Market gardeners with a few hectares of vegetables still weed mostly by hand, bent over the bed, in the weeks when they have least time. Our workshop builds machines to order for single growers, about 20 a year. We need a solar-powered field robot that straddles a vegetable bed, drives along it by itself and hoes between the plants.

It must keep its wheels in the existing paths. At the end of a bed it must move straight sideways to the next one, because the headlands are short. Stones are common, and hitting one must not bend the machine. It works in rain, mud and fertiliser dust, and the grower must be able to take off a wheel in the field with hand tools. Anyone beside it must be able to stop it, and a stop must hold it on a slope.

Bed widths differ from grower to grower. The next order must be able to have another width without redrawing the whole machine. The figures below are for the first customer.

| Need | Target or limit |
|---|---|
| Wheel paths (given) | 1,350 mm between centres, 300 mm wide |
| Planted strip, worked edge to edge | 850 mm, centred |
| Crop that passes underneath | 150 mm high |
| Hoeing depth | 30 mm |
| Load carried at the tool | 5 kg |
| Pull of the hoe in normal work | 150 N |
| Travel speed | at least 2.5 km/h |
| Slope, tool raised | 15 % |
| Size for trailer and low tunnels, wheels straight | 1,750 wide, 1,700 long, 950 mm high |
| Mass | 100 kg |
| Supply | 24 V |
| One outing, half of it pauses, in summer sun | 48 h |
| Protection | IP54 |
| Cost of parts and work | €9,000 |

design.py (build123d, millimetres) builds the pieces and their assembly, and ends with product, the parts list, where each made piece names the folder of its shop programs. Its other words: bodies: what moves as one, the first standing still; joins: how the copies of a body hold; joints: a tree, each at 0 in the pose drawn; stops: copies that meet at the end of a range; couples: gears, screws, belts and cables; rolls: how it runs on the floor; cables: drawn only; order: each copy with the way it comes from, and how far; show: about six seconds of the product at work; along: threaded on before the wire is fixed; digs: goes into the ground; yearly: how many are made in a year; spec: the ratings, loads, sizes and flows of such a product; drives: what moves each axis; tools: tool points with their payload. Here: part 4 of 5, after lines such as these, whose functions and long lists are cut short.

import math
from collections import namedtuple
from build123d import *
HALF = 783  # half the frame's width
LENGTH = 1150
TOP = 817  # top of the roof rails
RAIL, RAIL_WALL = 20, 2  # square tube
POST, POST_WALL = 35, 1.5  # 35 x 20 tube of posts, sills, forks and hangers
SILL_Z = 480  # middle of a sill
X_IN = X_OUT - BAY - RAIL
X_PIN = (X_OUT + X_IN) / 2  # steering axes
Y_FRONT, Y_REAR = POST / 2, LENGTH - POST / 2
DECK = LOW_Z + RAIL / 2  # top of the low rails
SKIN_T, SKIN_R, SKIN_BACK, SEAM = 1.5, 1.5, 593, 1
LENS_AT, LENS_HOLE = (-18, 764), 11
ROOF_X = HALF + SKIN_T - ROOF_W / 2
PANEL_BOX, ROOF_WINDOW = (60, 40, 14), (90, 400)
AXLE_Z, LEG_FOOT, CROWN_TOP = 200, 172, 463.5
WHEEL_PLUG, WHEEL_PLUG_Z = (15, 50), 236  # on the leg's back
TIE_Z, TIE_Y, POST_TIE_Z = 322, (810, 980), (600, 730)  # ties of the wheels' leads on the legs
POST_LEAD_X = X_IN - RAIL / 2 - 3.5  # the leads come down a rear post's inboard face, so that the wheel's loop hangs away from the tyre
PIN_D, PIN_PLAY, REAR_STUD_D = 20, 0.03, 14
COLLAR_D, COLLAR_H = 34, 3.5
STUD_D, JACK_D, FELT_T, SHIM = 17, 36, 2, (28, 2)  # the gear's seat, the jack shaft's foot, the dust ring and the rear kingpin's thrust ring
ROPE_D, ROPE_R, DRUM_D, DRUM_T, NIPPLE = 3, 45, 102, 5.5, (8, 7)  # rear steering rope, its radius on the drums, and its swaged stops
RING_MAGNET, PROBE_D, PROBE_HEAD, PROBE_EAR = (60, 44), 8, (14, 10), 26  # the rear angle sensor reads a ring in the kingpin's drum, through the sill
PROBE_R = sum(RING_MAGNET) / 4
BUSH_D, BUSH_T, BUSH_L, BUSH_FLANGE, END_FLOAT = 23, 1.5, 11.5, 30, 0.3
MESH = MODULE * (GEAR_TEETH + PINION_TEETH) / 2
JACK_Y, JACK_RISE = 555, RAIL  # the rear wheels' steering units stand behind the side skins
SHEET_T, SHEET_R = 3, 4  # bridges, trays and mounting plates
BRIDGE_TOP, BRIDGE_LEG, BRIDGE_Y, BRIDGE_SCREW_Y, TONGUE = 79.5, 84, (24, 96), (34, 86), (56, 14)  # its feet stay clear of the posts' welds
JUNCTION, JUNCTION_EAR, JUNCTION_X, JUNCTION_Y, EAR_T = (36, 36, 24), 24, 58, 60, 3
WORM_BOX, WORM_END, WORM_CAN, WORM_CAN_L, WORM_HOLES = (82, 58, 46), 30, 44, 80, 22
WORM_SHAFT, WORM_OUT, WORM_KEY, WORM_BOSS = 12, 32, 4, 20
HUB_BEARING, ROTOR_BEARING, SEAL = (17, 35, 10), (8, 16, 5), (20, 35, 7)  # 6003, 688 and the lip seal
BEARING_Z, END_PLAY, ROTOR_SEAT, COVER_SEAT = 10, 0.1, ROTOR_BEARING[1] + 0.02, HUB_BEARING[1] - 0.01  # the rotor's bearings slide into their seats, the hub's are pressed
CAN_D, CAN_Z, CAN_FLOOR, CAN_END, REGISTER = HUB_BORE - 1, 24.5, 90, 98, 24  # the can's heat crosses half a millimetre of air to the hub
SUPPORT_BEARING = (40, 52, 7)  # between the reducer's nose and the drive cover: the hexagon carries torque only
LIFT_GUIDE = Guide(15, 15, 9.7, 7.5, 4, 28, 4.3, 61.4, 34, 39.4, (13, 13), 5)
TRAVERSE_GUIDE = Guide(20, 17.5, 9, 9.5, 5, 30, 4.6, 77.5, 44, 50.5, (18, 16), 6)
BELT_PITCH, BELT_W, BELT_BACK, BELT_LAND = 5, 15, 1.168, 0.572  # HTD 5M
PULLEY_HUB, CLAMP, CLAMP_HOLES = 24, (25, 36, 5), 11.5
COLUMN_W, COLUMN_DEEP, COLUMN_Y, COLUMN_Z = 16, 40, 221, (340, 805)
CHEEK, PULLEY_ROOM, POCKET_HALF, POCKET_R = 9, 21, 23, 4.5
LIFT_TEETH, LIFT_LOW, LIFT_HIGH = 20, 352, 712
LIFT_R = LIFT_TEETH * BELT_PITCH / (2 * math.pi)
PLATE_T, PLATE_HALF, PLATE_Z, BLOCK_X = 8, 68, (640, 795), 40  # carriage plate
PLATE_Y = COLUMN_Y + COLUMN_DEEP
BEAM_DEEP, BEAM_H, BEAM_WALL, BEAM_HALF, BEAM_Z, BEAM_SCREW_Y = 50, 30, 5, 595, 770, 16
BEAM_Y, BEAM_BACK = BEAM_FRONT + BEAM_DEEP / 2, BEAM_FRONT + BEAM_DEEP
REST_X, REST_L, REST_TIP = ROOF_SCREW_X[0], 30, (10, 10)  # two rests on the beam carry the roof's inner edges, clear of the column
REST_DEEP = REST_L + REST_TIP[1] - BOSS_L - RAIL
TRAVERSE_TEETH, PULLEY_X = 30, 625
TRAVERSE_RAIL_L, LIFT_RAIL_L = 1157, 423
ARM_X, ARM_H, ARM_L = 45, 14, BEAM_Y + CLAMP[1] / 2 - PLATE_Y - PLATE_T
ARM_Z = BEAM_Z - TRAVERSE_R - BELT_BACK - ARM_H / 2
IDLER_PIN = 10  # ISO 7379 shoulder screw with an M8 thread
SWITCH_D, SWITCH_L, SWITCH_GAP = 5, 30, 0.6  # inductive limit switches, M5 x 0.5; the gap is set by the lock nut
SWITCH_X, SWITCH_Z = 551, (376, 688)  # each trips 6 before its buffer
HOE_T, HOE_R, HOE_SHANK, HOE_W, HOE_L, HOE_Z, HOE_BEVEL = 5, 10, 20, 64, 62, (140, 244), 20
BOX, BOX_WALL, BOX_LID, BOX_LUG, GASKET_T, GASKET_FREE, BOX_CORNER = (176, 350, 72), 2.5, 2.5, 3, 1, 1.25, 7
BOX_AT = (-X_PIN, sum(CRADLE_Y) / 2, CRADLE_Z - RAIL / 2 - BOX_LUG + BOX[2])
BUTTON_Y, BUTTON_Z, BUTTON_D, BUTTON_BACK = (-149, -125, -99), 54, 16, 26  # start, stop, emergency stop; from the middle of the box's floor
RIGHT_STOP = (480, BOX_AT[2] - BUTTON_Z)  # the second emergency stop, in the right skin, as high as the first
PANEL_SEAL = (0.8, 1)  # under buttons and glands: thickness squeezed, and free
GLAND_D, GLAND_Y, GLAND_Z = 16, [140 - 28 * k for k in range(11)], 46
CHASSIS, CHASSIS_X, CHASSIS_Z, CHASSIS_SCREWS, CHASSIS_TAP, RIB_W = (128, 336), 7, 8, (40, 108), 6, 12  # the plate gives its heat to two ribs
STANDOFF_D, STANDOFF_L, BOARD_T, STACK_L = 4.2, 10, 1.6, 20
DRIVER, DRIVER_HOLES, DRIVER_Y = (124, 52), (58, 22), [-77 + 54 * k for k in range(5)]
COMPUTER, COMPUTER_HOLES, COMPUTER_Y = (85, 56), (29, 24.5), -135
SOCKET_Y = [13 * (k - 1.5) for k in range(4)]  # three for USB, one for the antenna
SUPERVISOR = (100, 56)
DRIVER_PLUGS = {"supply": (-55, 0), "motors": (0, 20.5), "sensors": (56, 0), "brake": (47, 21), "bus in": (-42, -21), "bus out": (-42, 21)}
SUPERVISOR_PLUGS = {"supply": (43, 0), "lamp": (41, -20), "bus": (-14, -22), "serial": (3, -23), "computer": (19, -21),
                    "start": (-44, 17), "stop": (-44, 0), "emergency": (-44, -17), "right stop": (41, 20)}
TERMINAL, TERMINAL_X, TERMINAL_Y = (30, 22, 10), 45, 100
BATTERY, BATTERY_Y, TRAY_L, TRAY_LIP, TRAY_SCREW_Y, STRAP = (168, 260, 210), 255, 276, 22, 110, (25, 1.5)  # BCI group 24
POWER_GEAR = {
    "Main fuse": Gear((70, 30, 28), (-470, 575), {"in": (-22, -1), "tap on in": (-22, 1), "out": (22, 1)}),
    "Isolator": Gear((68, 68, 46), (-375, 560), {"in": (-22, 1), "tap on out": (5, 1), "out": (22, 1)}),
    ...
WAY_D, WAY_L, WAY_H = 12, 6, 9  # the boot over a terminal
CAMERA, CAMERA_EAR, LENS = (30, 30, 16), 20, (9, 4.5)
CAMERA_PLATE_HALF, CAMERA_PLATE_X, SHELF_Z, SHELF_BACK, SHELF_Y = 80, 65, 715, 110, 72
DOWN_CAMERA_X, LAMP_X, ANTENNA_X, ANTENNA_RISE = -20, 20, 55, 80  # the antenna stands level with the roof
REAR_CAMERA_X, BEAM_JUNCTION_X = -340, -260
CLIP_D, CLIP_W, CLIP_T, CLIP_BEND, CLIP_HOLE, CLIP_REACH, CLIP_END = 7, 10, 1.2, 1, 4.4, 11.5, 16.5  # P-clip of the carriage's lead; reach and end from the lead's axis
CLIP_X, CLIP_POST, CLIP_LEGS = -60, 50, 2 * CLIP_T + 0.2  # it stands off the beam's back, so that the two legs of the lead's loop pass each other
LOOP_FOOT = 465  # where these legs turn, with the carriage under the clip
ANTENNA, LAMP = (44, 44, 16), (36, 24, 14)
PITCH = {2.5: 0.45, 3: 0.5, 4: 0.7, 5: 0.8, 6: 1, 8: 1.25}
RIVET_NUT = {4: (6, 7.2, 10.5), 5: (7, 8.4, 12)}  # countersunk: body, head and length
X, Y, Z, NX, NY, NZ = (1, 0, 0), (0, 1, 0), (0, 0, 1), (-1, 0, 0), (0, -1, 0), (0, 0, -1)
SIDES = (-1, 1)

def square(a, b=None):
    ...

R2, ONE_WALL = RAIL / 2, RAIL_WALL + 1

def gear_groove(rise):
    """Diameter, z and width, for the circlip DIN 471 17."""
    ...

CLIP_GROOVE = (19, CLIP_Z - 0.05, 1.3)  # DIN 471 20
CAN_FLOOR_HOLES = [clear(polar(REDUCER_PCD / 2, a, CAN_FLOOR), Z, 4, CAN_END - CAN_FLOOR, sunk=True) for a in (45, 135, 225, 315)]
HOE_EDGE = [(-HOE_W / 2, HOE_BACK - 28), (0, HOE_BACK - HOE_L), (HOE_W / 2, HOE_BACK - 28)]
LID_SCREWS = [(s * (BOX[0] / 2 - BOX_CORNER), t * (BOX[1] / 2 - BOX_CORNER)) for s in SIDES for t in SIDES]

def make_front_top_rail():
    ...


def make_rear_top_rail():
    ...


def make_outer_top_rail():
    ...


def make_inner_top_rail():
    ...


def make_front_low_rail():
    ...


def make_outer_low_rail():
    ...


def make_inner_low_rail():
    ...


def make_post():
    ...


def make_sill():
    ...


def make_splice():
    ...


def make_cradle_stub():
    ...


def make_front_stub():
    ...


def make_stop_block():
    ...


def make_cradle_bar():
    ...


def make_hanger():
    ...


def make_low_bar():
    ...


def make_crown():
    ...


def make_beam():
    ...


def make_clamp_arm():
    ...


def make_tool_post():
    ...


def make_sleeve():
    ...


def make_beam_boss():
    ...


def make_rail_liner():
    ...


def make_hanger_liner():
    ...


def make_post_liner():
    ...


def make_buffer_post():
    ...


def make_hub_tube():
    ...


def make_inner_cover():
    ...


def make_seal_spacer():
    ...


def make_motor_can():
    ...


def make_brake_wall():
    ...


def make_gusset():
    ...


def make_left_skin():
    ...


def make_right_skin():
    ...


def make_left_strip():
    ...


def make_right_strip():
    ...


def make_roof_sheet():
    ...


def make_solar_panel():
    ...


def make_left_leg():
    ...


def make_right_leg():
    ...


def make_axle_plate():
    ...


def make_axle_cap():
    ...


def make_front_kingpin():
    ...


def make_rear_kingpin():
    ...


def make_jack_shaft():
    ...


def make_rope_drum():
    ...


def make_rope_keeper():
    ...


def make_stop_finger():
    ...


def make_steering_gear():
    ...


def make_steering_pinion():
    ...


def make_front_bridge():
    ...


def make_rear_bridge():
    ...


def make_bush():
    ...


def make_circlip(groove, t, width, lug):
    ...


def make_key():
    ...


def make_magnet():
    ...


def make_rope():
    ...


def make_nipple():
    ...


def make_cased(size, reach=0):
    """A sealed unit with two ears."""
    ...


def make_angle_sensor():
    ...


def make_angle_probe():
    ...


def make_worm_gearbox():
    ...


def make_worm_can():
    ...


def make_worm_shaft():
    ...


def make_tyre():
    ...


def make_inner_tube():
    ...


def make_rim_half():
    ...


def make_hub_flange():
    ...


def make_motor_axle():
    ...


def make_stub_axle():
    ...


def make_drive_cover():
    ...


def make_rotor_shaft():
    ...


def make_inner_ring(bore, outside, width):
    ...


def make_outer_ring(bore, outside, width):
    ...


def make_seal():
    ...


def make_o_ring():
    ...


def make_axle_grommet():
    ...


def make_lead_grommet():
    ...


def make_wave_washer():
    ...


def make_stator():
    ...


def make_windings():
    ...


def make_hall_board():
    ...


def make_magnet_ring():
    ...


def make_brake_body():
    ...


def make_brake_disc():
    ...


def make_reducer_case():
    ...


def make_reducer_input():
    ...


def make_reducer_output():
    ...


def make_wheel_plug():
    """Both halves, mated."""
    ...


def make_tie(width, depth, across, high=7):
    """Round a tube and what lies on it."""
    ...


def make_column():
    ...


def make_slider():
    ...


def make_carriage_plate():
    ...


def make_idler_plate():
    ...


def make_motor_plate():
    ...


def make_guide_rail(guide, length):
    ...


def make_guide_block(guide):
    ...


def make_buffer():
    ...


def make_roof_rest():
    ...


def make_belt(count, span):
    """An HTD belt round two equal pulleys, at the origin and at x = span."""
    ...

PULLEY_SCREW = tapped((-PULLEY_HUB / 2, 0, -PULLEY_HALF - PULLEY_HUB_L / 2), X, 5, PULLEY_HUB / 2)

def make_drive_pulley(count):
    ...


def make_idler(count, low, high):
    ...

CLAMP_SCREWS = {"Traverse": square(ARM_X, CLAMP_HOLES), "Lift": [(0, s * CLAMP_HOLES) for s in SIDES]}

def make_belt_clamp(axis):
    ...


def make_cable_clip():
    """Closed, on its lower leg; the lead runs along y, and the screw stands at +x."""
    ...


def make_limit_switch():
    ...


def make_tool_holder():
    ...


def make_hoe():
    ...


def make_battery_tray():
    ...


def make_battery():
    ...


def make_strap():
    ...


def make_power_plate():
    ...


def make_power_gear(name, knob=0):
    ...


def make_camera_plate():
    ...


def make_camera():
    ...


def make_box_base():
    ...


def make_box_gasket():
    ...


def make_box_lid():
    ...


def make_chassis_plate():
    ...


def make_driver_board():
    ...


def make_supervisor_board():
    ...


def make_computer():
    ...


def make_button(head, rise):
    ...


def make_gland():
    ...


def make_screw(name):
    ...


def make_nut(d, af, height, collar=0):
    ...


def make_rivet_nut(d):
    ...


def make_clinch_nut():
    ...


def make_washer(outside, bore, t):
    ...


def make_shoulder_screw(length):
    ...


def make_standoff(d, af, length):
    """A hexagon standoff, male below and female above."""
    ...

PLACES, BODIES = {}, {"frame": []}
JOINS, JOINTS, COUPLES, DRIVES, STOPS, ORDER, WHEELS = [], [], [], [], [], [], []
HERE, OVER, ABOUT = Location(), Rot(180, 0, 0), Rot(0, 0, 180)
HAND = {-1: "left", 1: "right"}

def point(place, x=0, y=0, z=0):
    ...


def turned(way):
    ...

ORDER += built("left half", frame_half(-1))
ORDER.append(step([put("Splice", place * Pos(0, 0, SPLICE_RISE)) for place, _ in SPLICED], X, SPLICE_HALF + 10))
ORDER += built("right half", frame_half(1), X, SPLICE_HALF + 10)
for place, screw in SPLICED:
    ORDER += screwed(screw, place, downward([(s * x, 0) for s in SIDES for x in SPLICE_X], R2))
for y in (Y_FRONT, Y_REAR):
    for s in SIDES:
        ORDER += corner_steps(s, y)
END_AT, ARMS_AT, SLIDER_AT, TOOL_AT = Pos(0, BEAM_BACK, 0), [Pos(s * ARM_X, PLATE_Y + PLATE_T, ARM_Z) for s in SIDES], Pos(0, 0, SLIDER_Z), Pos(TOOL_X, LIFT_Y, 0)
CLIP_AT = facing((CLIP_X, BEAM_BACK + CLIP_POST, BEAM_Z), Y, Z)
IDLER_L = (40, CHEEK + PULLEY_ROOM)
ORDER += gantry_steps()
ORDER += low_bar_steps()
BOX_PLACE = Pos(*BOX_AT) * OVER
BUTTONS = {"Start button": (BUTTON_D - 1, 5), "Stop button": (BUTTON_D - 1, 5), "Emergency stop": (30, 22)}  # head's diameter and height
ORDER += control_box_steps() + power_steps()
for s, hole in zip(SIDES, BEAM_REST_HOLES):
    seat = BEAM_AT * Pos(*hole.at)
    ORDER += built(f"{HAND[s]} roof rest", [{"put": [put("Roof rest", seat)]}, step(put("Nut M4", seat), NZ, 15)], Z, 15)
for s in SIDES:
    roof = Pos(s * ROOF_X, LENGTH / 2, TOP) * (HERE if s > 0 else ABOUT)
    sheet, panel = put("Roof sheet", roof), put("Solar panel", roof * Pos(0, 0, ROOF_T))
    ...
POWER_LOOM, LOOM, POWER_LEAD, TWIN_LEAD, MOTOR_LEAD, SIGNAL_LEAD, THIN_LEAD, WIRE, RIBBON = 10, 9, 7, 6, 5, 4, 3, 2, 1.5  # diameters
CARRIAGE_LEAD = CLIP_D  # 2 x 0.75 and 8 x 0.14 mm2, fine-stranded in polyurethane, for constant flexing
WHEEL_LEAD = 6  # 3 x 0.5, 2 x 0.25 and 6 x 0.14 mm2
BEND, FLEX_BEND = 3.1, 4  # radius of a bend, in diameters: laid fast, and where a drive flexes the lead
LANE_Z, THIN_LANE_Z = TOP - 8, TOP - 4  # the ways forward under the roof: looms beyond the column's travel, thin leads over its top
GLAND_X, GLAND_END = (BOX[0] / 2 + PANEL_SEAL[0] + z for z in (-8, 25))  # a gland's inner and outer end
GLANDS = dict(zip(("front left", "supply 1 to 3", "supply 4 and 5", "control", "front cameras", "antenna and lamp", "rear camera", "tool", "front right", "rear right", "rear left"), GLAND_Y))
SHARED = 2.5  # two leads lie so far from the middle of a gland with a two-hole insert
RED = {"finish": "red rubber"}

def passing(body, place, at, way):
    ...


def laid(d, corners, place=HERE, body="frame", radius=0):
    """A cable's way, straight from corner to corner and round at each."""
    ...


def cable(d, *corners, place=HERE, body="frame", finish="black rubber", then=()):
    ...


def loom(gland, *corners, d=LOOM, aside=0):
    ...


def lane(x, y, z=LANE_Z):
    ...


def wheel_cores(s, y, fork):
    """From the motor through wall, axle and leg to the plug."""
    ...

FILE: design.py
def corner_cables(s, y):
    """From a corner's junction box to its steering motor, angle sensor and wheel; gives the loom's way into the box."""
    front = y == Y_FRONT
    fork = f"{'front' if front else 'rear'} {HAND[s]} fork"
    unit, out = (Pos(s * X_PIN, y, CROWN_TOP), s) if front else (Pos(s * X_PIN, JACK_Y, CROWN_TOP + JACK_RISE) * ABOUT, -s)
    lid, near, far = BRIDGE_TOP + JUNCTION[2], out * (JUNCTION_X - 9), out * (JUNCTION_X + 6)
    cable(MOTOR_LEAD, (near, JUNCTION_Y + 7, lid), (near, JUNCTION_Y + 7, lid + 40), (-out * 110, MESH, lid + 40), (-out * 110, MESH, BRIDGE_TOP + (WORM_BOX[2] + WORM_CAN) / 2), place=unit)
    sensor, plug, entry = ((unit * Pos(x, JUNCTION_Y + along, lid)).position for x, along in ((near, -9), (far, -9), (far, 7)))
    over, hung = plug.Z + 53, TOP - RAIL - 3.5
    if front:
        cable(SIGNAL_LEAD, (near, JUNCTION_Y - 9, lid), (near, JUNCTION_Y - 9, lid + 16), (near, 0, lid + 16), (0, 0, lid + 16), (0, 0, BRIDGE_TOP + 12), place=unit)
        fixed = [plug, (plug.X, plug.Y, over), (s * 500, y + 82, over), (s * 500, y + 82, DECK)]
    else:  # up to the top rail, along it, and down the rear post
        def round_to_post(start, rail_x, post_y, z):
            return [start, (start.X, start.Y, z), (s * rail_x, 780, z), (s * rail_x, 780, hung), (s * rail_x, 1030, hung), (s * POST_LEAD_X, 1090, hung - 5), (s * POST_LEAD_X, post_y, hung - 15)]

        probe, ahead, under_tie = s * (X_PIN - PROBE_R), y - POST / 2 - 3.5, POST_TIE_Z[0] - 20
        cable(THIN_LEAD, *round_to_post(sensor, X_IN + 3.5, y - 5, over + 8), (s * POST_LEAD_X, y - 5, under_tie), (s * POST_LEAD_X, ahead, 545), (s * (X_IN + RAIL), ahead, 545),
              (probe, y, 545), (probe, y, SILL_Z + R2 + PROBE_HEAD[1]))
        fixed = round_to_post(plug, X_IN - 2, y + 6, over) + [(s * POST_LEAD_X, y + 6, under_tie)]
    behind, socket = y + POST / 2 + 3.5, (s * X_IN, y + (POST + WHEEL_PLUG[0]) / 2, WHEEL_PLUG_Z + WHEEL_PLUG[1])
    leg = [(s * X_IN, behind, TIE_Z + 6), (s * X_IN, behind, TIE_Z - 10), (*socket[:2], socket[2] + 8), socket]
    cable(WHEEL_LEAD, *fixed, then=[passing("frame", HERE, (s * 443, y + 60, 420), (0, -0.5 * front, -1))] + laid(WHEEL_LEAD, leg, body=fork))
    wheel_cores(s, y, fork)
    return entry + Vector(0, 0, 110), entry


ENTRY = {(s, y): corner_cables(s, y) for s in SIDES for y in (Y_FRONT, Y_REAR)}
BEAM_JUNCTION = Vector(BEAM_JUNCTION_X, BEAM_BACK + JUNCTION[2] / 2, BEAM_Z)


def terminal(name, way):
    size, (x, z), ways = POWER_GEAR[name]
    return Vector(x + ways[way][0], RAIL + SHEET_T + WAY_H, z + ways[way][1] * (size[1] / 2 + WAY_L))


def reaching(name, way, z):
    """The last two corners of a lead that comes to a terminal from the height z."""
    end = terminal(name, way)
    return (end.X, end.Y, z), end


def power_cables():
    def bridged(d, one, other, z, *between, **look):
        cable(d, *reaching(*one, z)[::-1], *between, *reaching(*other, z), **look)

    # the batteries in series, through fuse, isolator and contactor to the fuse box, and back from its minus bar
    y, z = BATTERY_Y - TERMINAL_Y - TERMINAL[1] / 2, DECK + SHEET_T + BATTERY[2] + TERMINAL[2] / 2
    inner, outer, low = X_PIN - TERMINAL_X, X_PIN + TERMINAL_X, DECK - 1
    cable(POWER_LEAD, (-inner, y, z), (-inner, 108, z), (-478, 108, 528), *reaching("Main fuse", "in", 528), **RED)
    bridged(POWER_LEAD, ("Main fuse", "out"), ("Isolator", "in"), 625, **RED)
    bridged(POWER_LEAD, ("Isolator", "out"), ("Contactor", "in"), 625, **RED)
    cable(POWER_LEAD, terminal("Contactor", "out"), terminal("Fuse box", "plus"), **RED)
    cable(POWER_LEAD, (-outer, y, z), (-outer, 98, z), (-538, 108, 670), (-538, 30, 630), (-538, 30, low), (520, 30, low), (520, 30, 630), (520, 108, 680), (inner, 108, z), (inner, y, z))
    cable(POWER_LEAD, (outer, y, z), (outer, 98, z), (505, 98, 700), (505, 38, 645), (505, 38, low), (-195, 38, low), (-195, 32, 600), *reaching("Fuse box", "minus", 645))
    # the panels through their switch to the charger, and the charger through its own fuse to the batteries' side of the main fuse
    panel, arch = (LENGTH - PANEL_BOX[1]) / 2, THIN_LANE_Z - 1
    cable(TWIN_LEAD, (20 - ROOF_X, panel, THIN_LANE_Z), (20 - ROOF_X, 190, THIN_LANE_Z), (20 - ROOF_X, 160, 790), (-350, 105, 790), (-350, 70, arch), *reaching("Panel switch", "left panel", arch))
    cable(TWIN_LEAD, (ROOF_X - 20, panel, THIN_LANE_Z), (ROOF_X - 20, 30, THIN_LANE_Z), (-160, 30, THIN_LANE_Z), (-215, 75, 788), (-300, 85, 788), (-335, 65, arch), *reaching("Panel switch", "right panel", arch))
    bridged(TWIN_LEAD, ("Panel switch", "charger"), ("Charger", "panels"), arch)
    cable(MOTOR_LEAD, terminal("Charger", "plus"), terminal("Charge fuse", "charger"), **RED)
    cable(MOTOR_LEAD, terminal("Charge fuse", "battery"), terminal("Main fuse", "tap on in"), **RED)
    bridged(MOTOR_LEAD, ("Charger", "minus"), ("Fuse box", "charger minus"), 638, (-400, 42, 638), (-330, 42, 638))
    # the logic's supply and the contactor's coil, in the control loom; the drivers' supplies
    cable(THIN_LEAD, terminal("Isolator", "tap on out"), terminal("Logic fuse", "in"), **RED)
    end, fan = (-314, 80, 715), (-314, 62, 715)
    loom("control", *lane(-522, 142), (-420, 142, LANE_Z), (end[0], 142, 750), (end[0], 110, end[2]), end, d=TWIN_LEAD)
    cable(THIN_LEAD, end, fan, *reaching("Logic fuse", "out", 705), **RED)
    cable(THIN_LEAD, end, fan, (end[0], 48, 648), *reaching("Fuse box", "logic minus", 648))
    cable(SIGNAL_LEAD, end, fan, (end[0], 54, 630), (-265, 54, 630), *reaching("Contactor", "coil", 620), finish="yellow rubber")
    for gland, way, d, x, y in (("supply 1 to 3", "ways 1 to 3", POWER_LOOM, -543, 120), ("supply 4 and 5", "ways 4 and 5", LOOM, -532, 132)):
        loom(gland, *lane(x, y), (terminal("Fuse box", way).X, y, LANE_Z), *reaching("Fuse box", way, LANE_Z), d=d)


def machine_cables():
    beside_beam, gland_z = BEAM_BACK + LOOM / 2 + 0.5, BOX_AT[2] - GLAND_Z
    loom("front left", *lane(-554, 175), (-554, 130, 770), (-640, 85, 760), *ENTRY[-1, Y_FRONT])
    loom("tool", (BEAM_JUNCTION_X, 450, BEAM_Z), BEAM_JUNCTION + Vector(0, JUNCTION[2] / 2, 0))
    loom("front right", (BEAM_JUNCTION_X + 40, 430, gland_z), (-180, beside_beam, BEAM_Z + 9), (470, beside_beam, BEAM_Z + 9), (505, beside_beam, LANE_Z), (545, beside_beam, LANE_Z),
         (545, 175, LANE_Z), (545, 130, 770), (640, 85, 760), *ENTRY[1, Y_FRONT])
    loom("rear right", (BEAM_JUNCTION_X + 52, 440, gland_z), (-160, beside_beam, BEAM_Z - 9), (100, beside_beam, BEAM_Z - 9), (470, beside_beam, BEAM_Z - 3), (560, 440, 700), *ENTRY[1, Y_REAR])
    loom("rear left", (-510, BOX_AT[1] - GLANDS["rear left"] - 20, ENTRY[-1, Y_REAR][0].Z - 15), *ENTRY[-1, Y_REAR])

    # each camera has a USB lead of its own; antenna and lamp
    lamp, aerial, y = SHELF_Z - LAMP[2] / 2, SHELF_Z + SHEET_T + ANTENNA_RISE + ANTENNA[2] / 2, BEAM_BACK + 9
    loom("front cameras", *lane(-500, 149, THIN_LANE_Z), (-120, 149, THIN_LANE_Z), (-50, 50, LENS_AT[1]), (LENS_AT[0], 50, LENS_AT[1]), (LENS_AT[0], RAIL, LENS_AT[1]), d=SIGNAL_LEAD, aside=SHARED)
    loom("front cameras", *lane(-494, 154, THIN_LANE_Z), (-100, 154, THIN_LANE_Z), (DOWN_CAMERA_X, SHELF_Y, 760), (DOWN_CAMERA_X, SHELF_Y, SHELF_Z), d=SIGNAL_LEAD, aside=-SHARED)
    loom("antenna and lamp", *lane(-487, 160, THIN_LANE_Z), (-80, 160, THIN_LANE_Z), (0, SHELF_Y, aerial), (ANTENNA_X - ANTENNA[0] / 2, SHELF_Y, aerial), d=MOTOR_LEAD, aside=SHARED - 0.5)
    loom("antenna and lamp", *lane(-481, 165, THIN_LANE_Z), (0, 165, THIN_LANE_Z), (44, 125, lamp), (44, SHELF_Y, lamp), (LAMP_X + LAMP[1] / 2, SHELF_Y, lamp), d=THIN_LEAD, aside=-SHARED)
    loom("rear camera", (REAR_CAMERA_X - 40, y, BEAM_Z), (REAR_CAMERA_X - CAMERA[0] / 2, y, BEAM_Z), d=SIGNAL_LEAD, aside=SHARED)
    # the right emergency stop shares the rear camera's gland; its lead crosses the bed along the beam
    loom("rear camera", (-300, 500, 790), (-130, 400, 790), (-90, y + 10, BEAM_Z + 8), (470, y + 10, BEAM_Z + 8), (560, *RIGHT_STOP),
         (HALF + SKIN_T + PANEL_SEAL[0] - BUTTON_BACK, *RIGHT_STOP), d=THIN_LEAD, aside=-SHARED)
    # on the beam
    x, y, top, foot = BEAM_JUNCTION_X, BEAM_JUNCTION.Y, BEAM_Z + JUNCTION[0] / 2, BEAM_Z - JUNCTION[0] / 2
    tail, motor = PLATE_Y + PLATE_T + ARM_L + SWITCH_GAP + SWITCH_L, BEAM_BACK + PLATE_T + WORM_BOX[2] / 2
    cable(MOTOR_LEAD, (x, y + 2, top), (x, y + 2, top + 18), (x + 40, y + 2, top + 18), (x + 80, y + 2, BEAM_Z + 8), (480, y + 2, BEAM_Z + 8), (540, motor, BEAM_Z), (PULLEY_X - WORM_END, motor, BEAM_Z))
    cable(THIN_LEAD, (x - 12, y, foot), (x - 12, y, ARM_Z), (x - 40, tail + 14, ARM_Z), (-SWITCH_X, tail + 14, ARM_Z), (-SWITCH_X, tail, ARM_Z))
    cable(THIN_LEAD, (x + 12, y - 5, foot), (x + 12, y - 5, ARM_Z), (-120, y - 5, foot + 3), (480, y - 5, foot + 3), (500, tail + 14, ARM_Z), (SWITCH_X, tail + 14, ARM_Z), (SWITCH_X, tail, ARM_Z))
    # The carriage's lead runs to the clip, and hangs from there in a loop that is long enough for both ends of the traverse.
    back, socket, clip = PLATE_Y + PLATE_T + WORM_BOX[2], LIFT_HIGH - 20, (CLIP_AT * Pos(-CLIP_REACH, 0, CLIP_T + CLIP_D / 2)).position
    radius, leg = (clip.Y - back) / 3, CLIP_X + 40
    turns = [(math.cos(math.radians(a)), math.sin(math.radians(a))) for a in (45, 90, 135, 180)]
    loop = [passing("frame", HERE, (leg, clip.Y - radius + radius * cos, LOOP_FOOT - radius * sin), (0, -sin, -cos)) for cos, sin in turns]
    cable(CARRIAGE_LEAD, (x, y + 2, foot), (x, y + 2, ARM_Z - 20), (CLIP_X - 70, clip.Y, clip.Z), clip - Vector(CLIP_W, 0, 0),
          then=laid(CARRIAGE_LEAD, [clip, (leg, clip.Y, clip.Z), (leg, clip.Y, LOOP_FOOT)], radius=FLEX_BEND * CARRIAGE_LEAD) + loop
          + laid(CARRIAGE_LEAD, [(0, back + radius, socket - 50), (0, back + radius, socket), (0, back, socket)], body="carriage", radius=FLEX_BEND * CARRIAGE_LEAD))
    # on from the lift motor's socket to the lift's switches
    (low, high), tail, side = SWITCH_Z, BELT_LAND - LIFT_R + CLAMP[2] + SWITCH_GAP + SWITCH_L, WORM_BOX[1] / 2
    y, behind = COLUMN_Y + CHEEK / 2, PLATE_Y + PLATE_T + 14
    cable(THIN_LEAD, (tail, y, high), (PLATE_HALF - 4, y, high), (PLATE_HALF - 4, behind + 14, high), (side, behind + 14, high), body="carriage")
    cable(THIN_LEAD, (tail, y, low), (tail + 11, y, low), (tail + 11, y, low + 25), (COLUMN_W / 2 + 2, y, low + 60), (COLUMN_W / 2 + 2, y, 580),
          (side + 12, y, 610), (side + 12, behind, 630), (side + 12, behind, socket), (side, behind, socket), body="carriage")

def box_cables():
    """Inside the control box: the looms' cores, the drive supply, the bus and the buttons."""
    low, high = CHASSIS_Z + STANDOFF_L + BOARD_T, CHASSIS_Z + STANDOFF_L + 2 * BOARD_T + STACK_L
    driver = lambda k, name: (CHASSIS_X + DRIVER_PLUGS[name][0], DRIVER_Y[k] + DRIVER_PLUGS[name][1], low)
    supervisor = lambda name: (CHASSIS_X + SUPERVISOR_PLUGS[name][0], COMPUTER_Y + SUPERVISOR_PLUGS[name][1], high)
    over = lambda plug, z: (*plug[:2], z)

    def core(d, gland, *corners, aside=0, finish="grey rubber"):
        y = GLANDS[gland] + aside
        cable(d, (GLAND_X, y, GLAND_Z), (GLAND_X - BEND * d - 2, y, GLAND_Z), *corners, place=BOX_PLACE, finish=finish)

    def plugged(d, gland, plug, z, **more):
        """Along the glands' wall, then across to the plug."""
        along = plug[1] - GLANDS[gland]
        bend = [(GLAND_X - BEND * d - 2, plug[1] - math.copysign(20, along), z)] * (abs(along) > 45)
        core(d, gland, *bend, over(plug, z), plug, **more)

    for k, gland in enumerate(("rear left", "rear right", "front right", "tool", "front left")):
        plugged(SIGNAL_LEAD, gland, driver(k, "motors"), GLAND_Z + 6)
        plugged(WIRE + 0.5, gland, driver(k, "sensors"), GLAND_Z - 4)
        if gland != "tool":
            plugged(WIRE, gland, driver(k, "brake"), GLAND_Z, finish="yellow rubber")
        plugged(MOTOR_LEAD, "supply 1 to 3" if k > 1 else "supply 4 and 5", driver(k, "supply"), GLAND_Z + 14, **RED)
        a, b = driver(k - 1, "bus out") if k else supervisor("bus"), driver(k, "bus in")
        cable(RIBBON, a, over(a, a[2] + 22), over(b, a[2] + 22), b, place=BOX_PLACE, finish="blue rubber")
    plugged(SIGNAL_LEAD, "control", supervisor("supply"), high + 26, **RED)
    plugged(THIN_LEAD, "antenna and lamp", supervisor("lamp"), high + 22, aside=-SHARED)
    plugged(THIN_LEAD, "rear camera", supervisor("right stop"), high + 14, aside=-SHARED, finish="yellow rubber")
    leads = ((MOTOR_LEAD, "antenna and lamp", SHARED - 0.5), (SIGNAL_LEAD, "front cameras", SHARED), (SIGNAL_LEAD, "front cameras", -SHARED), (SIGNAL_LEAD, "rear camera", SHARED))
    for (d, gland, aside), y in zip(leads, SOCKET_Y):
        x, z = GLAND_X - BEND * d - 2, low + 9
        core(d, gland, (x, COMPUTER_Y + 50, z + 4), (x + 3, COMPUTER_Y + y, z), (CHASSIS_X + COMPUTER[0] / 2, COMPUTER_Y + y, z), aside=aside, finish="black rubber")
    for y, name in zip(BUTTON_Y, ("start", "stop", "emergency")):
        plug, back = supervisor(name), BUTTON_BACK - PANEL_SEAL[0] - BOX[0] / 2
        cable(THIN_LEAD, (back, y, BUTTON_Z), (back + 10, y, BUTTON_Z), over(plug, high + 22), plug, place=BOX_PLACE, finish="yellow rubber")
    edge = COMPUTER_Y - SUPERVISOR[1] / 2 - 6.5
    for d, name, x, colour in ((WIRE, "computer", 2, "red"), (WIRE, "computer", -2, "black"), (RIBBON, "serial", 0, "blue")):
        x, y = supervisor(name)[0] + x, supervisor(name)[1]
        cable(d, (x, y, high), (x, y, high + 22), (x, edge, high + 22), (x, edge, low + 12), (x, COMPUTER_Y - 20, low + 12), (x, COMPUTER_Y - 20, low), place=BOX_PLACE, finish=colour + " rubber")


power_cables()
machine_cables()
box_cables()


def copies(name, shape):
    return [place * shape for place in PLACES[name]]


if __name__ == "__main__":
    assembly = Compound(children=[
        *copies("Front top rail", make_front_top_rail()),  # Front top rail
        *copies("Rear top rail", make_rear_top_rail()),  # Rear top rail
        *copies("Outer top rail", make_outer_top_rail()),  # Outer top rail
        *copies("Inner top rail", make_inner_top_rail()),  # Inner top rail
        *copies("Front low rail", make_front_low_rail()),  # Front low rail
        *copies("Outer low rail", make_outer_low_rail()),  # Outer low rail
        *copies("Inner low rail", make_inner_low_rail()),  # Inner low rail
        *copies("Post", make_post()),  # Post
        *copies("Sill", make_sill()),  # Sill
        *copies("Sleeve", make_sleeve()),  # Sleeve
        *copies("Stop block", make_stop_block()),  # Stop block
        *copies("Splice", make_splice()),  # Splice
        *copies("Beam boss", make_beam_boss()),  # Beam boss
        *copies("Rail liner", make_rail_liner()),  # Rail liner
        *copies("Hanger liner", make_hanger_liner()),  # Hanger liner
        *copies("Cradle stub", make_cradle_stub()),  # Cradle stub
        *copies("Front stub", make_front_stub()),  # Front stub
        *copies("Cradle bar", make_cradle_bar()),  # Cradle bar
        *copies("Hanger", make_hanger()),  # Hanger
        *copies("Low bar", make_low_bar()),  # Low bar
        *copies("Gusset", make_gusset()),  # Gusset
        *copies("Crown", make_crown()),  # Crown
        *copies("Left leg", make_left_leg()),  # Left leg
        *copies("Right leg", make_right_leg()),  # Right leg
        *copies("Axle plate", make_axle_plate()),  # Axle plate
        *copies("Axle cap", make_axle_cap()),  # Axle cap
        *copies("Front kingpin", make_front_kingpin()),  # Front kingpin
        *copies("Rear kingpin", make_rear_kingpin()),  # Rear kingpin
        *copies("Stop finger", make_stop_finger()),  # Stop finger
        *copies("Rope drum", make_rope_drum()),  # Rope drum
        *copies("Rope keeper", make_rope_keeper()),  # Rope keeper
        *copies("Tool post", make_tool_post()),  # Tool post
        *copies("Post liner", make_post_liner()),  # Post liner
        *copies("Hub tube", make_hub_tube()),  # Hub tube
        *copies("Hub flange", make_hub_flange()),  # Hub flange
        *copies("Jack shaft", make_jack_shaft()),  # Jack shaft
        *copies("Motor axle", make_motor_axle()),  # Motor axle
        *copies("Stub axle", make_stub_axle()),  # Stub axle
        *copies("Seal spacer", make_seal_spacer()),  # Seal spacer
        *copies("Brake wall", make_brake_wall()),  # Brake wall
        *copies("Rotor shaft", make_rotor_shaft()),  # Rotor shaft
        *copies("Steering gear", make_steering_gear()),  # Steering gear
        *copies("Steering pinion", make_steering_pinion()),  # Steering pinion
        *copies("Rim half", make_rim_half()),  # Rim half
        *copies("Inner cover", make_inner_cover()),  # Inner cover
        *copies("Drive cover", make_drive_cover()),  # Drive cover
        *copies("Motor can", make_motor_can()),  # Motor can
        *copies("Beam", make_beam()),  # Beam
        *copies("Column", make_column()),  # Column
        *copies("Slider", make_slider()),  # Slider
        *copies("Clamp arm", make_clamp_arm()),  # Clamp arm
        *copies("Carriage plate", make_carriage_plate()),  # Carriage plate
        *copies("Motor plate", make_motor_plate()),  # Motor plate
        *copies("Idler plate", make_idler_plate()),  # Idler plate
        *copies("Front bridge", make_front_bridge()),  # Front bridge
        *copies("Rear bridge", make_rear_bridge()),  # Rear bridge
        *copies("Battery tray", make_battery_tray()),  # Battery tray
        *copies("Power plate", make_power_plate()),  # Power plate
        *copies("Camera plate", make_camera_plate()),  # Camera plate
        *copies("Chassis plate", make_chassis_plate()),  # Chassis plate
        *copies("Left skin", make_left_skin()),  # Left skin
        *copies("Right skin", make_right_skin()),  # Right skin
        *copies("Left strip", make_left_strip()),  # Left strip
        *copies("Right strip", make_right_strip()),  # Right strip
        *copies("Roof sheet", make_roof_sheet()),  # Roof sheet
        *copies("Tool holder", make_tool_holder()),  # Tool holder
        *copies("Hoe", make_hoe()),  # Hoe
        *copies("Driver board", make_driver_board()),  # Driver board
        *copies("Supervisor board", make_supervisor_board()),  # Supervisor board
        *copies("Solar panel", make_solar_panel()),  # Solar panel
        *copies("Tyre", make_tyre()),  # Tyre
        *copies("Inner tube", make_inner_tube()),  # Inner tube
        *copies("Stator", make_stator()),  # Stator
        *copies("Windings", make_windings()),  # Windings
        *copies("Hall board", make_hall_board()),  # Hall board
        *copies("Magnet ring", make_magnet_ring()),  # Magnet ring
        *copies("Reducer case", make_reducer_case()),  # Reducer case
        *copies("Reducer input", make_reducer_input()),  # Reducer input
        *copies("Reducer output", make_reducer_output()),  # Reducer output
        *copies("Brake", make_brake_body()),  # Brake
        *copies("Brake disc", make_brake_disc()),  # Brake disc
        *copies("Hub bearing inner ring", make_inner_ring(*HUB_BEARING)),  # Hub bearing inner ring
        *copies("Hub bearing outer ring", make_outer_ring(*HUB_BEARING)),  # Hub bearing outer ring
        *copies("Rotor bearing inner ring", make_inner_ring(*ROTOR_BEARING)),  # Rotor bearing inner ring
        *copies("Rotor bearing outer ring", make_outer_ring(*ROTOR_BEARING)),  # Rotor bearing outer ring
        *copies("Support bearing inner ring", make_inner_ring(*SUPPORT_BEARING)),  # Support bearing inner ring
        *copies("Support bearing outer ring", make_outer_ring(*SUPPORT_BEARING)),  # Support bearing outer ring
        *copies("Wave washer", make_wave_washer()),  # Wave washer
        *copies("Hub seal", make_seal()),  # Hub seal
        *copies("O-ring", make_o_ring()),  # O-ring
        *copies("Axle grommet", make_axle_grommet()),  # Axle grommet
        *copies("Lead grommet", make_lead_grommet()),  # Lead grommet
        *copies("Leg tie", make_tie(RAIL, POST, WHEEL_LEAD - 1)),  # Leg tie
        *copies("Rail tie", make_tie(RAIL, RAIL, 2 * WHEEL_LEAD)),  # Rail tie
        *copies("Post tie", make_tie(POST, RAIL, 21)),  # Post tie
        *copies("Plug tie", make_tie(RAIL, POST, WHEEL_PLUG[0] - 3, WHEEL_PLUG[0])),  # Plug tie
        *copies("Wheel plug", make_wheel_plug()),  # Wheel plug
        *copies("Bush", make_bush()),  # Bush
        *copies("Felt ring", make_washer(COLLAR_D, BUSH_FLANGE + 0.5, FELT_T)),  # Felt ring
        *copies("Shim ring", make_washer(SHIM[0], PIN_D, SHIM[1])),  # Shim ring
        *copies("Shaft circlip", make_circlip(CLIP_GROOVE[0], 1.2, 2.6, 4)),  # Shaft circlip
        *copies("Gear circlip", make_circlip(gear_groove(0)[0], 1, 2.3, 3.8)),  # Gear circlip
        *copies("Key", make_key()),  # Key
        *copies("Magnet", make_magnet()),  # Magnet
        *copies("Ring magnet", make_washer(*RING_MAGNET, DRUM_T - COLLAR_H)),  # Ring magnet
        *copies("Steering rope", make_rope()),  # Steering rope
        *copies("Rope nipple", make_nipple()),  # Rope nipple
        *copies("Steering gearbox", make_worm_gearbox()),  # Steering gearbox
        *copies("Steering motor", make_worm_can()),  # Steering motor
        *copies("Steering motor shaft", make_worm_shaft()),  # Steering motor shaft
        *copies("Angle sensor", make_angle_sensor()),  # Angle sensor
        *copies("Rear angle sensor", make_angle_probe()),  # Rear angle sensor
        *copies("Junction box", make_cased(JUNCTION, JUNCTION_EAR)),  # Junction box
        *copies("Traverse rail", make_guide_rail(TRAVERSE_GUIDE, TRAVERSE_RAIL_L)),  # Traverse rail
        *copies("Traverse block", make_guide_block(TRAVERSE_GUIDE)),  # Traverse block
        *copies("Lift rail", make_guide_rail(LIFT_GUIDE, LIFT_RAIL_L)),  # Lift rail
        *copies("Lift block", make_guide_block(LIFT_GUIDE)),  # Lift block
        *copies("Traverse belt", make_belt(TRAVERSE_TEETH, 2 * PULLEY_X)),  # Traverse belt
        *copies("Traverse pulley", make_drive_pulley(TRAVERSE_TEETH)),  # Traverse pulley
        *copies("Traverse clamp", make_belt_clamp("Traverse")),  # Traverse clamp
        *copies("Traverse idler", make_idler(TRAVERSE_TEETH, END_PLAY - BEAM_DEEP / 2, IDLER_L[0] - BEAM_DEEP / 2 - END_PLAY)),  # Traverse idler
        *copies("Lift belt", make_belt(LIFT_TEETH, LIFT_HIGH - LIFT_LOW)),  # Lift belt
        *copies("Lift pulley", make_drive_pulley(LIFT_TEETH)),  # Lift pulley
        *copies("Lift clamp", make_belt_clamp("Lift")),  # Lift clamp
        *copies("Lift idler", make_idler(LIFT_TEETH, END_PLAY - PULLEY_ROOM / 2, PULLEY_ROOM / 2 - END_PLAY)),  # Lift idler
        *copies("Traverse idler pin", make_shoulder_screw(IDLER_L[0])),  # Traverse idler pin
        *copies("Lift idler pin", make_shoulder_screw(IDLER_L[1])),  # Lift idler pin
        *copies("Buffer post", make_buffer_post()),  # Buffer post
        *copies("Buffer", make_buffer()),  # Buffer
        *copies("Roof rest", make_roof_rest()),  # Roof rest
        *copies("Traverse gearbox", make_worm_gearbox()),  # Traverse gearbox
        *copies("Traverse motor", make_worm_can()),  # Traverse motor
        *copies("Traverse motor shaft", make_worm_shaft()),  # Traverse motor shaft
        *copies("Lift gearbox", make_worm_gearbox()),  # Lift gearbox
        *copies("Lift motor", make_worm_can()),  # Lift motor
        *copies("Lift motor shaft", make_worm_shaft()),  # Lift motor shaft
        *copies("Clip post", make_standoff(4, 7, CLIP_POST)),  # Clip post
        *copies("Cable clip", make_cable_clip()),  # Cable clip
        *copies("Limit switch", make_limit_switch()),  # Limit switch
        *copies("Switch nut", make_nut(SWITCH_D, 8, 2.5)),  # Switch nut
        *copies("Battery", make_battery()),  # Battery
        *copies("Battery strap", make_strap()),  # Battery strap
        *copies("Charger", make_power_gear("Charger")),  # Charger
        *copies("Contactor", make_power_gear("Contactor")),  # Contactor
        *copies("Main fuse", make_power_gear("Main fuse")),  # Main fuse
        *copies("Logic fuse", make_power_gear("Logic fuse")),  # Logic fuse
        *copies("Isolator", make_power_gear("Isolator", 48)),  # Isolator
        *copies("Panel switch", make_power_gear("Panel switch", 32)),  # Panel switch
        *copies("Charge fuse", make_power_gear("Charge fuse")),  # Charge fuse
        *copies("Fuse box", make_power_gear("Fuse box")),  # Fuse box
        *copies("Camera", make_camera()),  # Camera
        *copies("Lamp", make_cased(LAMP)),  # Lamp
        *copies("Antenna", make_cased(ANTENNA)),  # Antenna
        *copies("Antenna post", make_standoff(4, 7, ANTENNA_RISE)),  # Antenna post
        *copies("Box base", make_box_base()),  # Box base
        *copies("Box gasket", make_box_gasket()),  # Box gasket
        *copies("Box lid", make_box_lid()),  # Box lid
        *copies("Start button", make_button(*BUTTONS["Start button"])),  # Start button
        *copies("Stop button", make_button(*BUTTONS["Stop button"])),  # Stop button
        *copies("Emergency stop", make_button(*BUTTONS["Emergency stop"])),  # Emergency stop
        *copies("Panel seal", make_washer(BUTTON_D + 4, BUTTON_D, PANEL_SEAL[1])),  # Panel seal
        *copies("Button nut", make_nut(BUTTON_D, 19, 3)),  # Button nut
        *copies("Gland", make_gland()),  # Gland
        *copies("Gland nut", make_nut(GLAND_D, 19, 3)),  # Gland nut
        *copies("Computer", make_computer()),  # Computer
        *copies("Stack post", make_standoff(2.5, 5, STACK_L)),  # Stack post
        *copies("Standoff M3", make_washer(STANDOFF_D, 3, STANDOFF_L)),  # Standoff M3
        *copies("Standoff M2.5", make_washer(STANDOFF_D, 2.5, STANDOFF_L)),  # Standoff M2.5
        *copies("Rivet nut M4", make_rivet_nut(4)),  # Rivet nut M4
        *copies("Rivet nut M5", make_rivet_nut(5)),  # Rivet nut M5
        *copies("Clinch nut", make_clinch_nut()),  # Clinch nut
        *copies("Washer M4", make_washer(9, 4.3, 0.8)),  # Washer M4
        *copies("Washer M5", make_washer(10, 5.3, 1)),  # Washer M5
        *copies("Washer M6", make_washer(12, 6.4, 1.6)),  # Washer M6
        *copies("Nut M4", make_nut(4, 7, 3.2)),  # Nut M4
        *copies("Lock nut M4", make_nut(4, 7, 3.2, 1.8)),  # Lock nut M4
        *copies("Lock nut M6", make_nut(6, 10, 5.2, 1.8)),  # Lock nut M6
        *copies("Button screw M3x20", make_screw("ISO7380 M3x20")),  # Button screw M3x20
        *copies("Button screw M3x6", make_screw("ISO7380 M3x6")),  # Button screw M3x6
        *copies("Button screw M4x10", make_screw("ISO7380 M4x10")),  # Button screw M4x10
        *copies("Button screw M4x16", make_screw("ISO7380 M4x16")),  # Button screw M4x16
        *copies("Button screw M4x8", make_screw("ISO7380 M4x8")),  # Button screw M4x8
        *copies("Button screw M5x10", make_screw("ISO7380 M5x10")),  # Button screw M5x10
        *copies("Button screw M5x12", make_screw("ISO7380 M5x12")),  # Button screw M5x12
        *copies("Button screw M5x16", make_screw("ISO7380 M5x16")),  # Button screw M5x16
        *copies("Button screw M5x30", make_screw("ISO7380 M5x30")),  # Button screw M5x30
        *copies("Button screw M6x10", make_screw("ISO7380 M6x10")),  # Button screw M6x10
        *copies("Button screw M6x12", make_screw("ISO7380 M6x12")),  # Button screw M6x12
        *copies("Cap screw M2.5x6", make_screw("ISO4762 M2.5x6")),  # Cap screw M2.5x6
        *copies("Cap screw M4x12", make_screw("ISO4762 M4x12")),  # Cap screw M4x12
        *copies("Cap screw M4x16", make_screw("ISO4762 M4x16")),  # Cap screw M4x16
        *copies("Cap screw M4x20", make_screw("ISO4762 M4x20")),  # Cap screw M4x20
        *copies("Cap screw M4x30", make_screw("ISO4762 M4x30")),  # Cap screw M4x30
        *copies("Cap screw M5x14", make_screw("ISO4762 M5x14")),  # Cap screw M5x14
        *copies("Cap screw M5x40", make_screw("ISO4762 M5x40")),  # Cap screw M5x40
        *copies("Cap screw M5x8", make_screw("ISO4762 M5x8")),  # Cap screw M5x8
        *copies("Cap screw M6x30", make_screw("ISO4762 M6x30")),  # Cap screw M6x30
        *copies("Shear screw", make_screw("ISO4762 M4x8")),  # Shear screw
        *copies("Countersunk screw M4x8", make_screw("ISO10642 M4x8")),  # Countersunk screw M4x8
        *copies("Countersunk screw M4x12", make_screw("ISO10642 M4x12")),  # Countersunk screw M4x12
        *copies("Countersunk screw M4x14", make_screw("ISO10642 M4x14")),  # Countersunk screw M4x14
        *copies("Countersunk screw M4x20", make_screw("ISO10642 M4x20")),  # Countersunk screw M4x20
        *copies("Countersunk screw M4x25", make_screw("ISO10642 M4x25")),  # Countersunk screw M4x25
        *copies("Countersunk screw M5x12", make_screw("ISO10642 M5x12")),  # Countersunk screw M5x12
        *copies("Countersunk screw M5x14", make_screw("ISO10642 M5x14")),  # Countersunk screw M5x14
        *copies("Countersunk screw M5x20", make_screw("ISO10642 M5x20")),  # Countersunk screw M5x20
        *copies("Set screw M5x6", make_screw("ISO4026 M5x6")),  # Set screw M5x6
        *copies("Bolt M6x65", make_screw("ISO4017 M6x65")),  # Bolt M6x65
    ])

STAINLESS, ALUMINIUM, SHEET = "stainless steel 304", "aluminium 6061-T6", "aluminium 5052-H32"


def made(material, finish, *names, **more):
    return {name: {"folder": name.lower().replace(" ", "_"), "material": material, "finish": finish, **more} for name in names}


def bought(what, material, finish, grams, **more):
    return {"bought": what, "material": material, "finish": finish, "grams": grams, **more}


def thread(d, start, end, male=False, pitch=None):
    return {"male": male, "d": d, "pitch": pitch or PITCH[d], "from": list(start), "to": list(end)}


def threads(d, points, start, end):
    return [thread(d, (x, y, start), (x, y, end)) for x, y in points]


def worm_motor(axis, what):
    return {f"{axis} gearbox": bought(what, "aluminium A380", "cast aluminium", 520, threads=threads(5, square(WORM_HOLES), 0, -8)),
            f"{axis} motor": bought(what, "steel", "black paint", 480), f"{axis} motor shaft": bought(what, "steel", "steel", 65)}


def profile_rail(axis, guide, length, rating, grams_per_mm, block_grams):
    what = f"profile rail and carriage {guide.w}, standard, {length} long, {rating} kN, chromed against rust"
    return {f"{axis} rail": bought(what, "bearing steel", "ground steel", round(grams_per_mm * length)),
            f"{axis} block": bought(what, "bearing steel", "ground steel", block_grams, threads=threads(guide.screw, square(*guide.holes), guide.high, guide.high - guide.deep))}


def standoff(d, length, grams):
    return bought(f"hexagon standoff M{d} x {length}, male and female", "brass", "nickel", grams, threads=[thread(d, (0, 0, 0), (0, 0, -6), True), thread(d, (0, 0, length), (0, 0, length - 8))])


def belt_set(axis, count, span, kind, grams):
    x, _, z = PULLEY_SCREW.at
    return {f"{axis} belt": bought(f"timing belt round-tooth 5 mm, 15 wide, {kind}, {2 * span + count * BELT_PITCH} long", "rubber", "black rubber", round(0.125 * span), flexible=True),
            f"{axis} pulley": bought(f"timing pulley HTD 5M, {count} teeth, 15 mm belt, bore {WORM_SHAFT}", "aluminium", "aluminium", 3 * count, threads=[thread(5, (x, 0, z), (-WORM_SHAFT / 2, 0, z))]),
            f"{axis} clamp": bought(f"toothed clamp plate for HTD 5M belt, 15 wide, tapped M4, {len(CLAMP_SCREWS[axis])} holes", "aluminium", "aluminium", grams, threads=threads(4, CLAMP_SCREWS[axis], 0, CLAMP[2])),
            f"{axis} idler": bought(f"toothed idler pulley HTD 5M, {count} teeth, 15 mm belt, with needle bearing, bore {IDLER_PIN}", "aluminium", "aluminium", 3 * count)}


FRAMELESS = "frameless brushless motor 50 x 14, wound for 24 V 4.4 A, 0.42 N m, with Hall sensors and a thermistor in the winding"
REDUCER = "planetary reducer 56 mm, two stages, 49:1, 20 N m, hexagon shaft 12"
BRAKE = "slim spring-applied brake 0.32 N m, 24 V 5 W, bore 6, 46 x 15"
TYRE = "pneumatic tyre 4.80/4.00-8 with inner tube, block tread, 400 x 120"
ENCLOSURE = "die-cast aluminium enclosure IP67, 350 x 176 x 76, with lugs, powder coated, supplied drilled"
BUTTON_THREAD = [thread(BUTTON_D, (0, 0, 0), (0, 0, -12), True, 1)]
SCREWS = {"Button screw": "ISO7380", "Cap screw": "ISO4762", "Countersunk screw": "ISO10642", "Set screw": "ISO4026", "Bolt": "ISO4017"}

product = {
    "name": "Solar field robot",
    "yearly": 20,
    "pieces": {
        **made(STAINLESS, "stainless steel", "Front top rail", "Rear top rail", "Outer top rail", "Inner top rail", "Front low rail", "Outer low rail", "Inner low rail", "Post", "Sill",
               "Sleeve", "Splice", "Beam boss", "Rail liner", "Hanger liner", "Cradle stub", "Front stub", "Cradle bar", "Hanger", "Low bar", "Gusset", "Crown", "Left leg", "Right leg", "Axle plate", "Axle cap",
               "Front kingpin", "Rear kingpin", "Jack shaft", "Stop block", "Stop finger", "Rope drum", "Rope keeper", "Tool post", "Post liner"),
        **made(STAINLESS, "polished stainless steel", "Hub tube", "Hub flange"),
        **made("stainless steel 303", "stainless steel", "Motor axle", "Stub axle", "Seal spacer", "Brake wall", "Rotor shaft"),
        **made("alloy steel 42CrMo4", "zinc steel", "Steering gear", "Steering pinion"),
        **made("steel DC01", "chrome", "Rim half"),
        **made(ALUMINIUM, "aluminium", "Inner cover", "Drive cover", "Motor can", "Beam", "Column", "Slider", "Clamp arm", "Carriage plate", "Motor plate", "Idler plate"),
        **made(SHEET, "aluminium", "Front bridge", "Rear bridge", "Battery tray", "Power plate", "Camera plate", "Chassis plate"),
        **made(SHEET, "#f3eed6 paint", "Left skin", "Right skin"),
        **made(SHEET, "#121214 paint", "Left strip", "Right strip"),
        **made(SHEET, "#c3ccd4 paint", "Roof sheet"),
        **made("PETG", "#c81e78 plastic", "Tool holder"),
        **made("stainless steel 420", "stainless steel", "Hoe"),
        **made("stainless steel 303", "stainless steel", "Buffer post"),
        **made("FR4", "green", "Driver board", "Supervisor board"),
        "Solar panel": bought("semi-flexible solar panel 100 W, 18 V 5.6 A, 1104 x 596", "ETFE laminate", "#3f68a6 plastic", 1700),
        "Tyre": bought(TYRE, "rubber", "#47423d rubber", 1900),
        "Inner tube": bought(TYRE, "butyl rubber", "black rubber", 330, flexible=True),
        "Stator": bought(FRAMELESS, "laminated silicon steel", "steel", 69),
        "Windings": bought(FRAMELESS, "copper, potted", "copper", 43),
        "Hall board": bought(FRAMELESS, "glass-epoxy board", "green", 2),
        "Magnet ring": bought(FRAMELESS, "steel ring with neodymium magnets", "nickel", 49),
        "Reducer case": bought(REDUCER, "steel", "blackened steel", 620, threads=threads(4, [h.at[:2] for h in CAN_FLOOR_HOLES], CAN_END, CAN_END + 10)),
        "Reducer input": bought(REDUCER, "steel", "steel", 18),
        "Reducer output": bought(REDUCER, "steel", "steel", 60),
        "Brake": bought(BRAKE, "mild steel S235", "zinc steel", 120),
        "Brake disc": bought(BRAKE, "steel hub with linings", "black linings", 13),
        **{f"{name} bearing {part} ring": {"bought": f"BEARING {size}"} for name, size in (("Hub", 6003), ("Rotor", 688)) for part in ("inner", "outer")},
        **{f"Support bearing {part} ring": bought("thin section bearing 40 x 52 x 7, radial, 3.4 kN", "bearing steel", "ground steel", grams) for part, grams in (("inner", 15), ("outer", 17))},
        "Wave washer": bought("wave spring washer for a 16 mm bearing, 15.6 x 12.8 x 0.2, 1.9 high, 20 N", "spring steel", "steel", 0.1, flexible=True),
        "Hub seal": bought("rotary shaft seal 20 x 35 x 7, type AS, nbr", "rubber", "black rubber", 10),
        "O-ring": {"bought": "ORING 62x1.5"},
        "Axle grommet": bought("rubber cable grommet for an 8 mm bore and a 5.5 mm bundle", "rubber", "black rubber", 0.5),
        "Lead grommet": bought("rubber cable grommet for a 7 mm bore and a 5.5 mm bundle", "rubber", "black rubber", 0.2),
        **{name: bought("cable tie 4.8 x 200, nylon, 220 N", "pa66", "black plastic", 1.5, flexible=True) for name in ("Leg tie", "Rail tie", "Post tie", "Plug tie")},
        "Wheel plug": bought("moulded inline plug and socket IP67, 12 poles, keyed, 10 A, 15 x 50", "plastic", "black plastic", 18),
        "Felt ring": bought("felt dust ring 30.5 x 34 x 2, oiled", "felt", "grey fabric", 0.2),
        "Shim ring": bought("support ring DIN 988 20 x 28 x 2, stainless", "stainless spring steel", "stainless steel", 4.7),
        "Bush": bought("flanged composite bush 20 x 23 x 11.5, flange 30", "steel, lined with bronze and PTFE", "tinned steel", 12),
        "Shaft circlip": bought("shaft circlip DIN 471 20 x 1.2, groove 19 x 1.3, stainless", "stainless spring steel", "stainless steel", 1.3, flexible=True),
        "Gear circlip": bought("shaft circlip DIN 471 17 x 1, groove 16.2 x 1.1, stainless", "stainless spring steel", "stainless steel", 0.8, flexible=True),
        "Key": bought("parallel key DIN6885 A 5 x 5 x 18, steel C45", "steel C45", "steel", 3.3),
        "Magnet": {"bought": "MAGNET 6x3"},
        "Ring magnet": bought("ring magnet 60 x 44 x 2, bonded ferrite, magnetised across its diameter", "ferrite", "black plastic", 10),
        "Steering rope": bought("galvanised wire rope 3 mm, 7 x 19, closed by a turnbuckle", "steel", "zinc steel", 70, flexible=True),
        "Rope nipple": bought("swaged stop 8 x 7 for 3 mm wire rope", "steel", "zinc steel", 1.9),
        **worm_motor("Steering", "worm gear motor 24 V 12 rpm, 10 N m, 82 x 58, keyed shaft 12 mm, IP65"),
        "Angle sensor": bought("absolute magnetic angle sensor 5 V, IP67, 28 mm", "plastic", "black plastic", 25),
        "Rear angle sensor": bought("absolute magnetic angle sensor 5 V, IP67, off-axis probe 8 x 20", "plastic", "black plastic", 12),
        "Junction box": bought("potted cable junction box IP67, 36 x 36 x 24, with keyed sockets", "plastic", "black plastic", 45),
        **profile_rail("Traverse", TRAVERSE_GUIDE, TRAVERSE_RAIL_L, 17.8, 2.21, 300), **profile_rail("Lift", LIFT_GUIDE, LIFT_RAIL_L, 11.4, 1.45, 180),
        **belt_set("Traverse", TRAVERSE_TEETH, 2 * PULLEY_X, "open-ended", 46), **belt_set("Lift", LIFT_TEETH, LIFT_HIGH - LIFT_LOW, "endless", 10),
        **{f"{axis} idler pin": bought(f"stainless shoulder bolt 10 x {length}, M8", "stainless steel", "stainless steel", length, threads=[thread(8, (0, 0, -length), (0, 0, -length - 13), True)])
           for axis, length in zip(("Traverse", "Lift"), IDLER_L)},
        "Buffer": bought("polyurethane tube 10 x 6.5, 95 Shore A, cut 8 long", "TPU", "black rubber", 0.4),
        "Roof rest": bought("stainless spindle M4 x 30 with a bonded rubber tip 10 x 10", "rubber", "black rubber", 4, threads=[thread(4, (0, 0, REST_L - REST_DEEP), (0, 0, -REST_DEEP), True)]),
        **worm_motor("Traverse", "worm gear motor 24 V 100 rpm, 2.8 N m, 82 x 58, keyed shaft 12 mm, IP65, with encoder"),
        **worm_motor("Lift", "worm gear motor 24 V 60 rpm, 4.5 N m, 82 x 58, keyed shaft 12 mm, IP65, with encoder"),
        "Clip post": standoff(4, CLIP_POST, 18),
        "Cable clip": bought("nylon P-clip 7 mm, 10 wide, M4, black", "pa6", "black plastic", 0.7, flexible=True),
        "Limit switch": bought("inductive proximity switch M5 x 0.5, 24 V, range 1 mm on all metals, IP67", "stainless steel", "stainless steel", 4, threads=[thread(SWITCH_D, (0, 0, 0), (0, 0, SWITCH_L), True, 0.5)]),
        "Switch nut": {"bought": "ISO4035 M5x0.5"},
        "Shear screw": bought("brass socket screw M4 x 8, as a shear pin", "brass", "brass", 1.6, threads=[thread(4, (0, 0, 0), (0, 0, -8), True)]),
        "Battery": bought("lithium iron phosphate battery 12.8 V 100 Ah, group 24, with protection circuit, thermistor and pull loops", "plastic", "dark grey plastic", 10000),
        "Battery strap": bought("webbing strap 25 mm with cam buckle", "webbing", "black fabric", 60, flexible=True),
        "Charger": bought("solar charge controller, tracking, 24 V 15 A, potted IP67", "aluminium", "blue paint", 500),
        "Contactor": bought("sealed contactor 24 V coil, 100 A", "plastic", "black plastic", 350),
        "Main fuse": bought("fuse 40 A in a sealed holder", "plastic", "black plastic", 60),
        "Logic fuse": bought("fuse 5 A in a sealed holder", "plastic", "black plastic", 20),
        "Charge fuse": bought("fuse 20 A in a sealed holder", "plastic", "black plastic", 20),
        "Fuse box": bought("sealed blade fuse box, five ways of 15 A, with plus stud and minus bar", "plastic", "black plastic", 180),
        "Panel switch": bought("two-pole DC isolator switch 16 A 250 V, IP66", "plastic", "grey plastic", 110),
        "Isolator": bought("battery isolator switch 100 A", "plastic", "red plastic", 200),
        "Camera": bought("sealed USB camera 5 V 0.25 A, IP67", "aluminium", "black paint", 35),
        "Lamp": bought("sealed LED work lamp 24 V 3 W", "aluminium", "white plastic", 25),
        "Antenna": bought("satellite positioning and mobile network antenna", "plastic", "black plastic", 50),
        "Antenna post": standoff(4, ANTENNA_RISE, 28),
        "Box base": bought(ENCLOSURE, "aluminium A380", "black paint", 1050, threads=threads(4, LID_SCREWS, BOX[2], BOX[2] - 10) + threads(4, [(CHASSIS_X + x, y) for x, y in square(*CHASSIS_SCREWS)], CHASSIS_Z, CHASSIS_Z - CHASSIS_TAP)),
        "Box gasket": bought(ENCLOSURE + ": gasket", "rubber EPDM", "black rubber", 5),
        "Box lid": bought(ENCLOSURE + ": lid", "aluminium A380", "black paint", 420),
        "Start button": bought("sealed push button 16 mm, green, 24 V 2 A", "plastic", "#1e9e50 plastic", 12, threads=BUTTON_THREAD),
        "Stop button": bought("sealed push button 16 mm, red, 24 V 2 A", "plastic", "#d02018 plastic", 12, threads=BUTTON_THREAD),
        "Emergency stop": bought("latching emergency stop button 16 mm, two opening contacts, 24 V 2 A, IP67, with a sealed plug at its back", "plastic", "#d02018 plastic", 25, threads=BUTTON_THREAD),
        "Panel seal": bought("flat sealing ring 16 x 20 x 1, EPDM", "rubber EPDM", "black rubber", 0.2),
        "Button nut": bought("panel nut M16 x 1", "brass", "nickel", 3, threads=[thread(BUTTON_D, (0, 0, 0), (0, 0, 3), pitch=1)]),
        "Gland": {"bought": "GLAND M16", "finish": "black plastic"},
        "Gland nut": bought("lock nut M16 x 1.5 for a cable gland", "brass", "nickel", 3, threads=[thread(GLAND_D, (0, 0, 0), (0, 0, 3), pitch=1.5)]),
        "Computer": bought("single-board computer 5 V 2.5 A, 85 x 56, with positioning receiver and modem", "FR4", "green", 75),
        "Stack post": standoff(2.5, STACK_L, 3),
        "Standoff M3": {"bought": "STANDOFF M3x10"},
        "Standoff M2.5": {"bought": "STANDOFF M2.5x10"},
        **{f"Rivet nut M{d}": bought(f"blind rivet nut M{d}, countersunk, sheet 1.5-3, stainless", "stainless steel", "stainless steel", round(0.07 * d * d, 1), threads=[thread(d, (0, 0, -length / 2), (0, 0, -length))])
           for d, (_, _, length) in RIVET_NUT.items()},
        "Clinch nut": {"bought": "CLINCH M4"},
        "Washer M4": {"bought": "ISO7089 M4"},
        "Washer M5": {"bought": "ISO7089 M5"},
        "Washer M6": {"bought": "ISO7089 M6"},
        "Nut M4": {"bought": "ISO4032 M4"},
        "Lock nut M4": {"bought": "ISO10511 M4"},
        "Lock nut M6": {"bought": "ISO7040 M6"},
        # Screws are stainless A2-70; each one that has no lock nut goes in with a medium thread locker.
        **{name: {"bought": name.replace(kind, standard)} for kind, standard in SCREWS.items() for name in sorted(PLACES) if name.startswith(kind + " M")},
    },
    "bodies": BODIES,
    # Welds are TIG, in a jig, and stand without their beads. Bushes, seals, clinch nuts and the bearings' inner rings take their
    # interference from their own tolerances, and stand at their nominal sizes
    "joins": JOINS,
    "joints": JOINTS,
    "stops": STOPS,
    "couples": COUPLES,
    "drives": DRIVES,
    "tools": [{"on": "Hoe-1", "at": point(TOOL_AT, *HOE_EDGE[1], HOE_Z[0]), "payload_kg": 5}],
    "rolls": {"along": turned(NY), "wheels": WHEELS},

    "digs": ["Hoe-1", "Tool holder-1"],
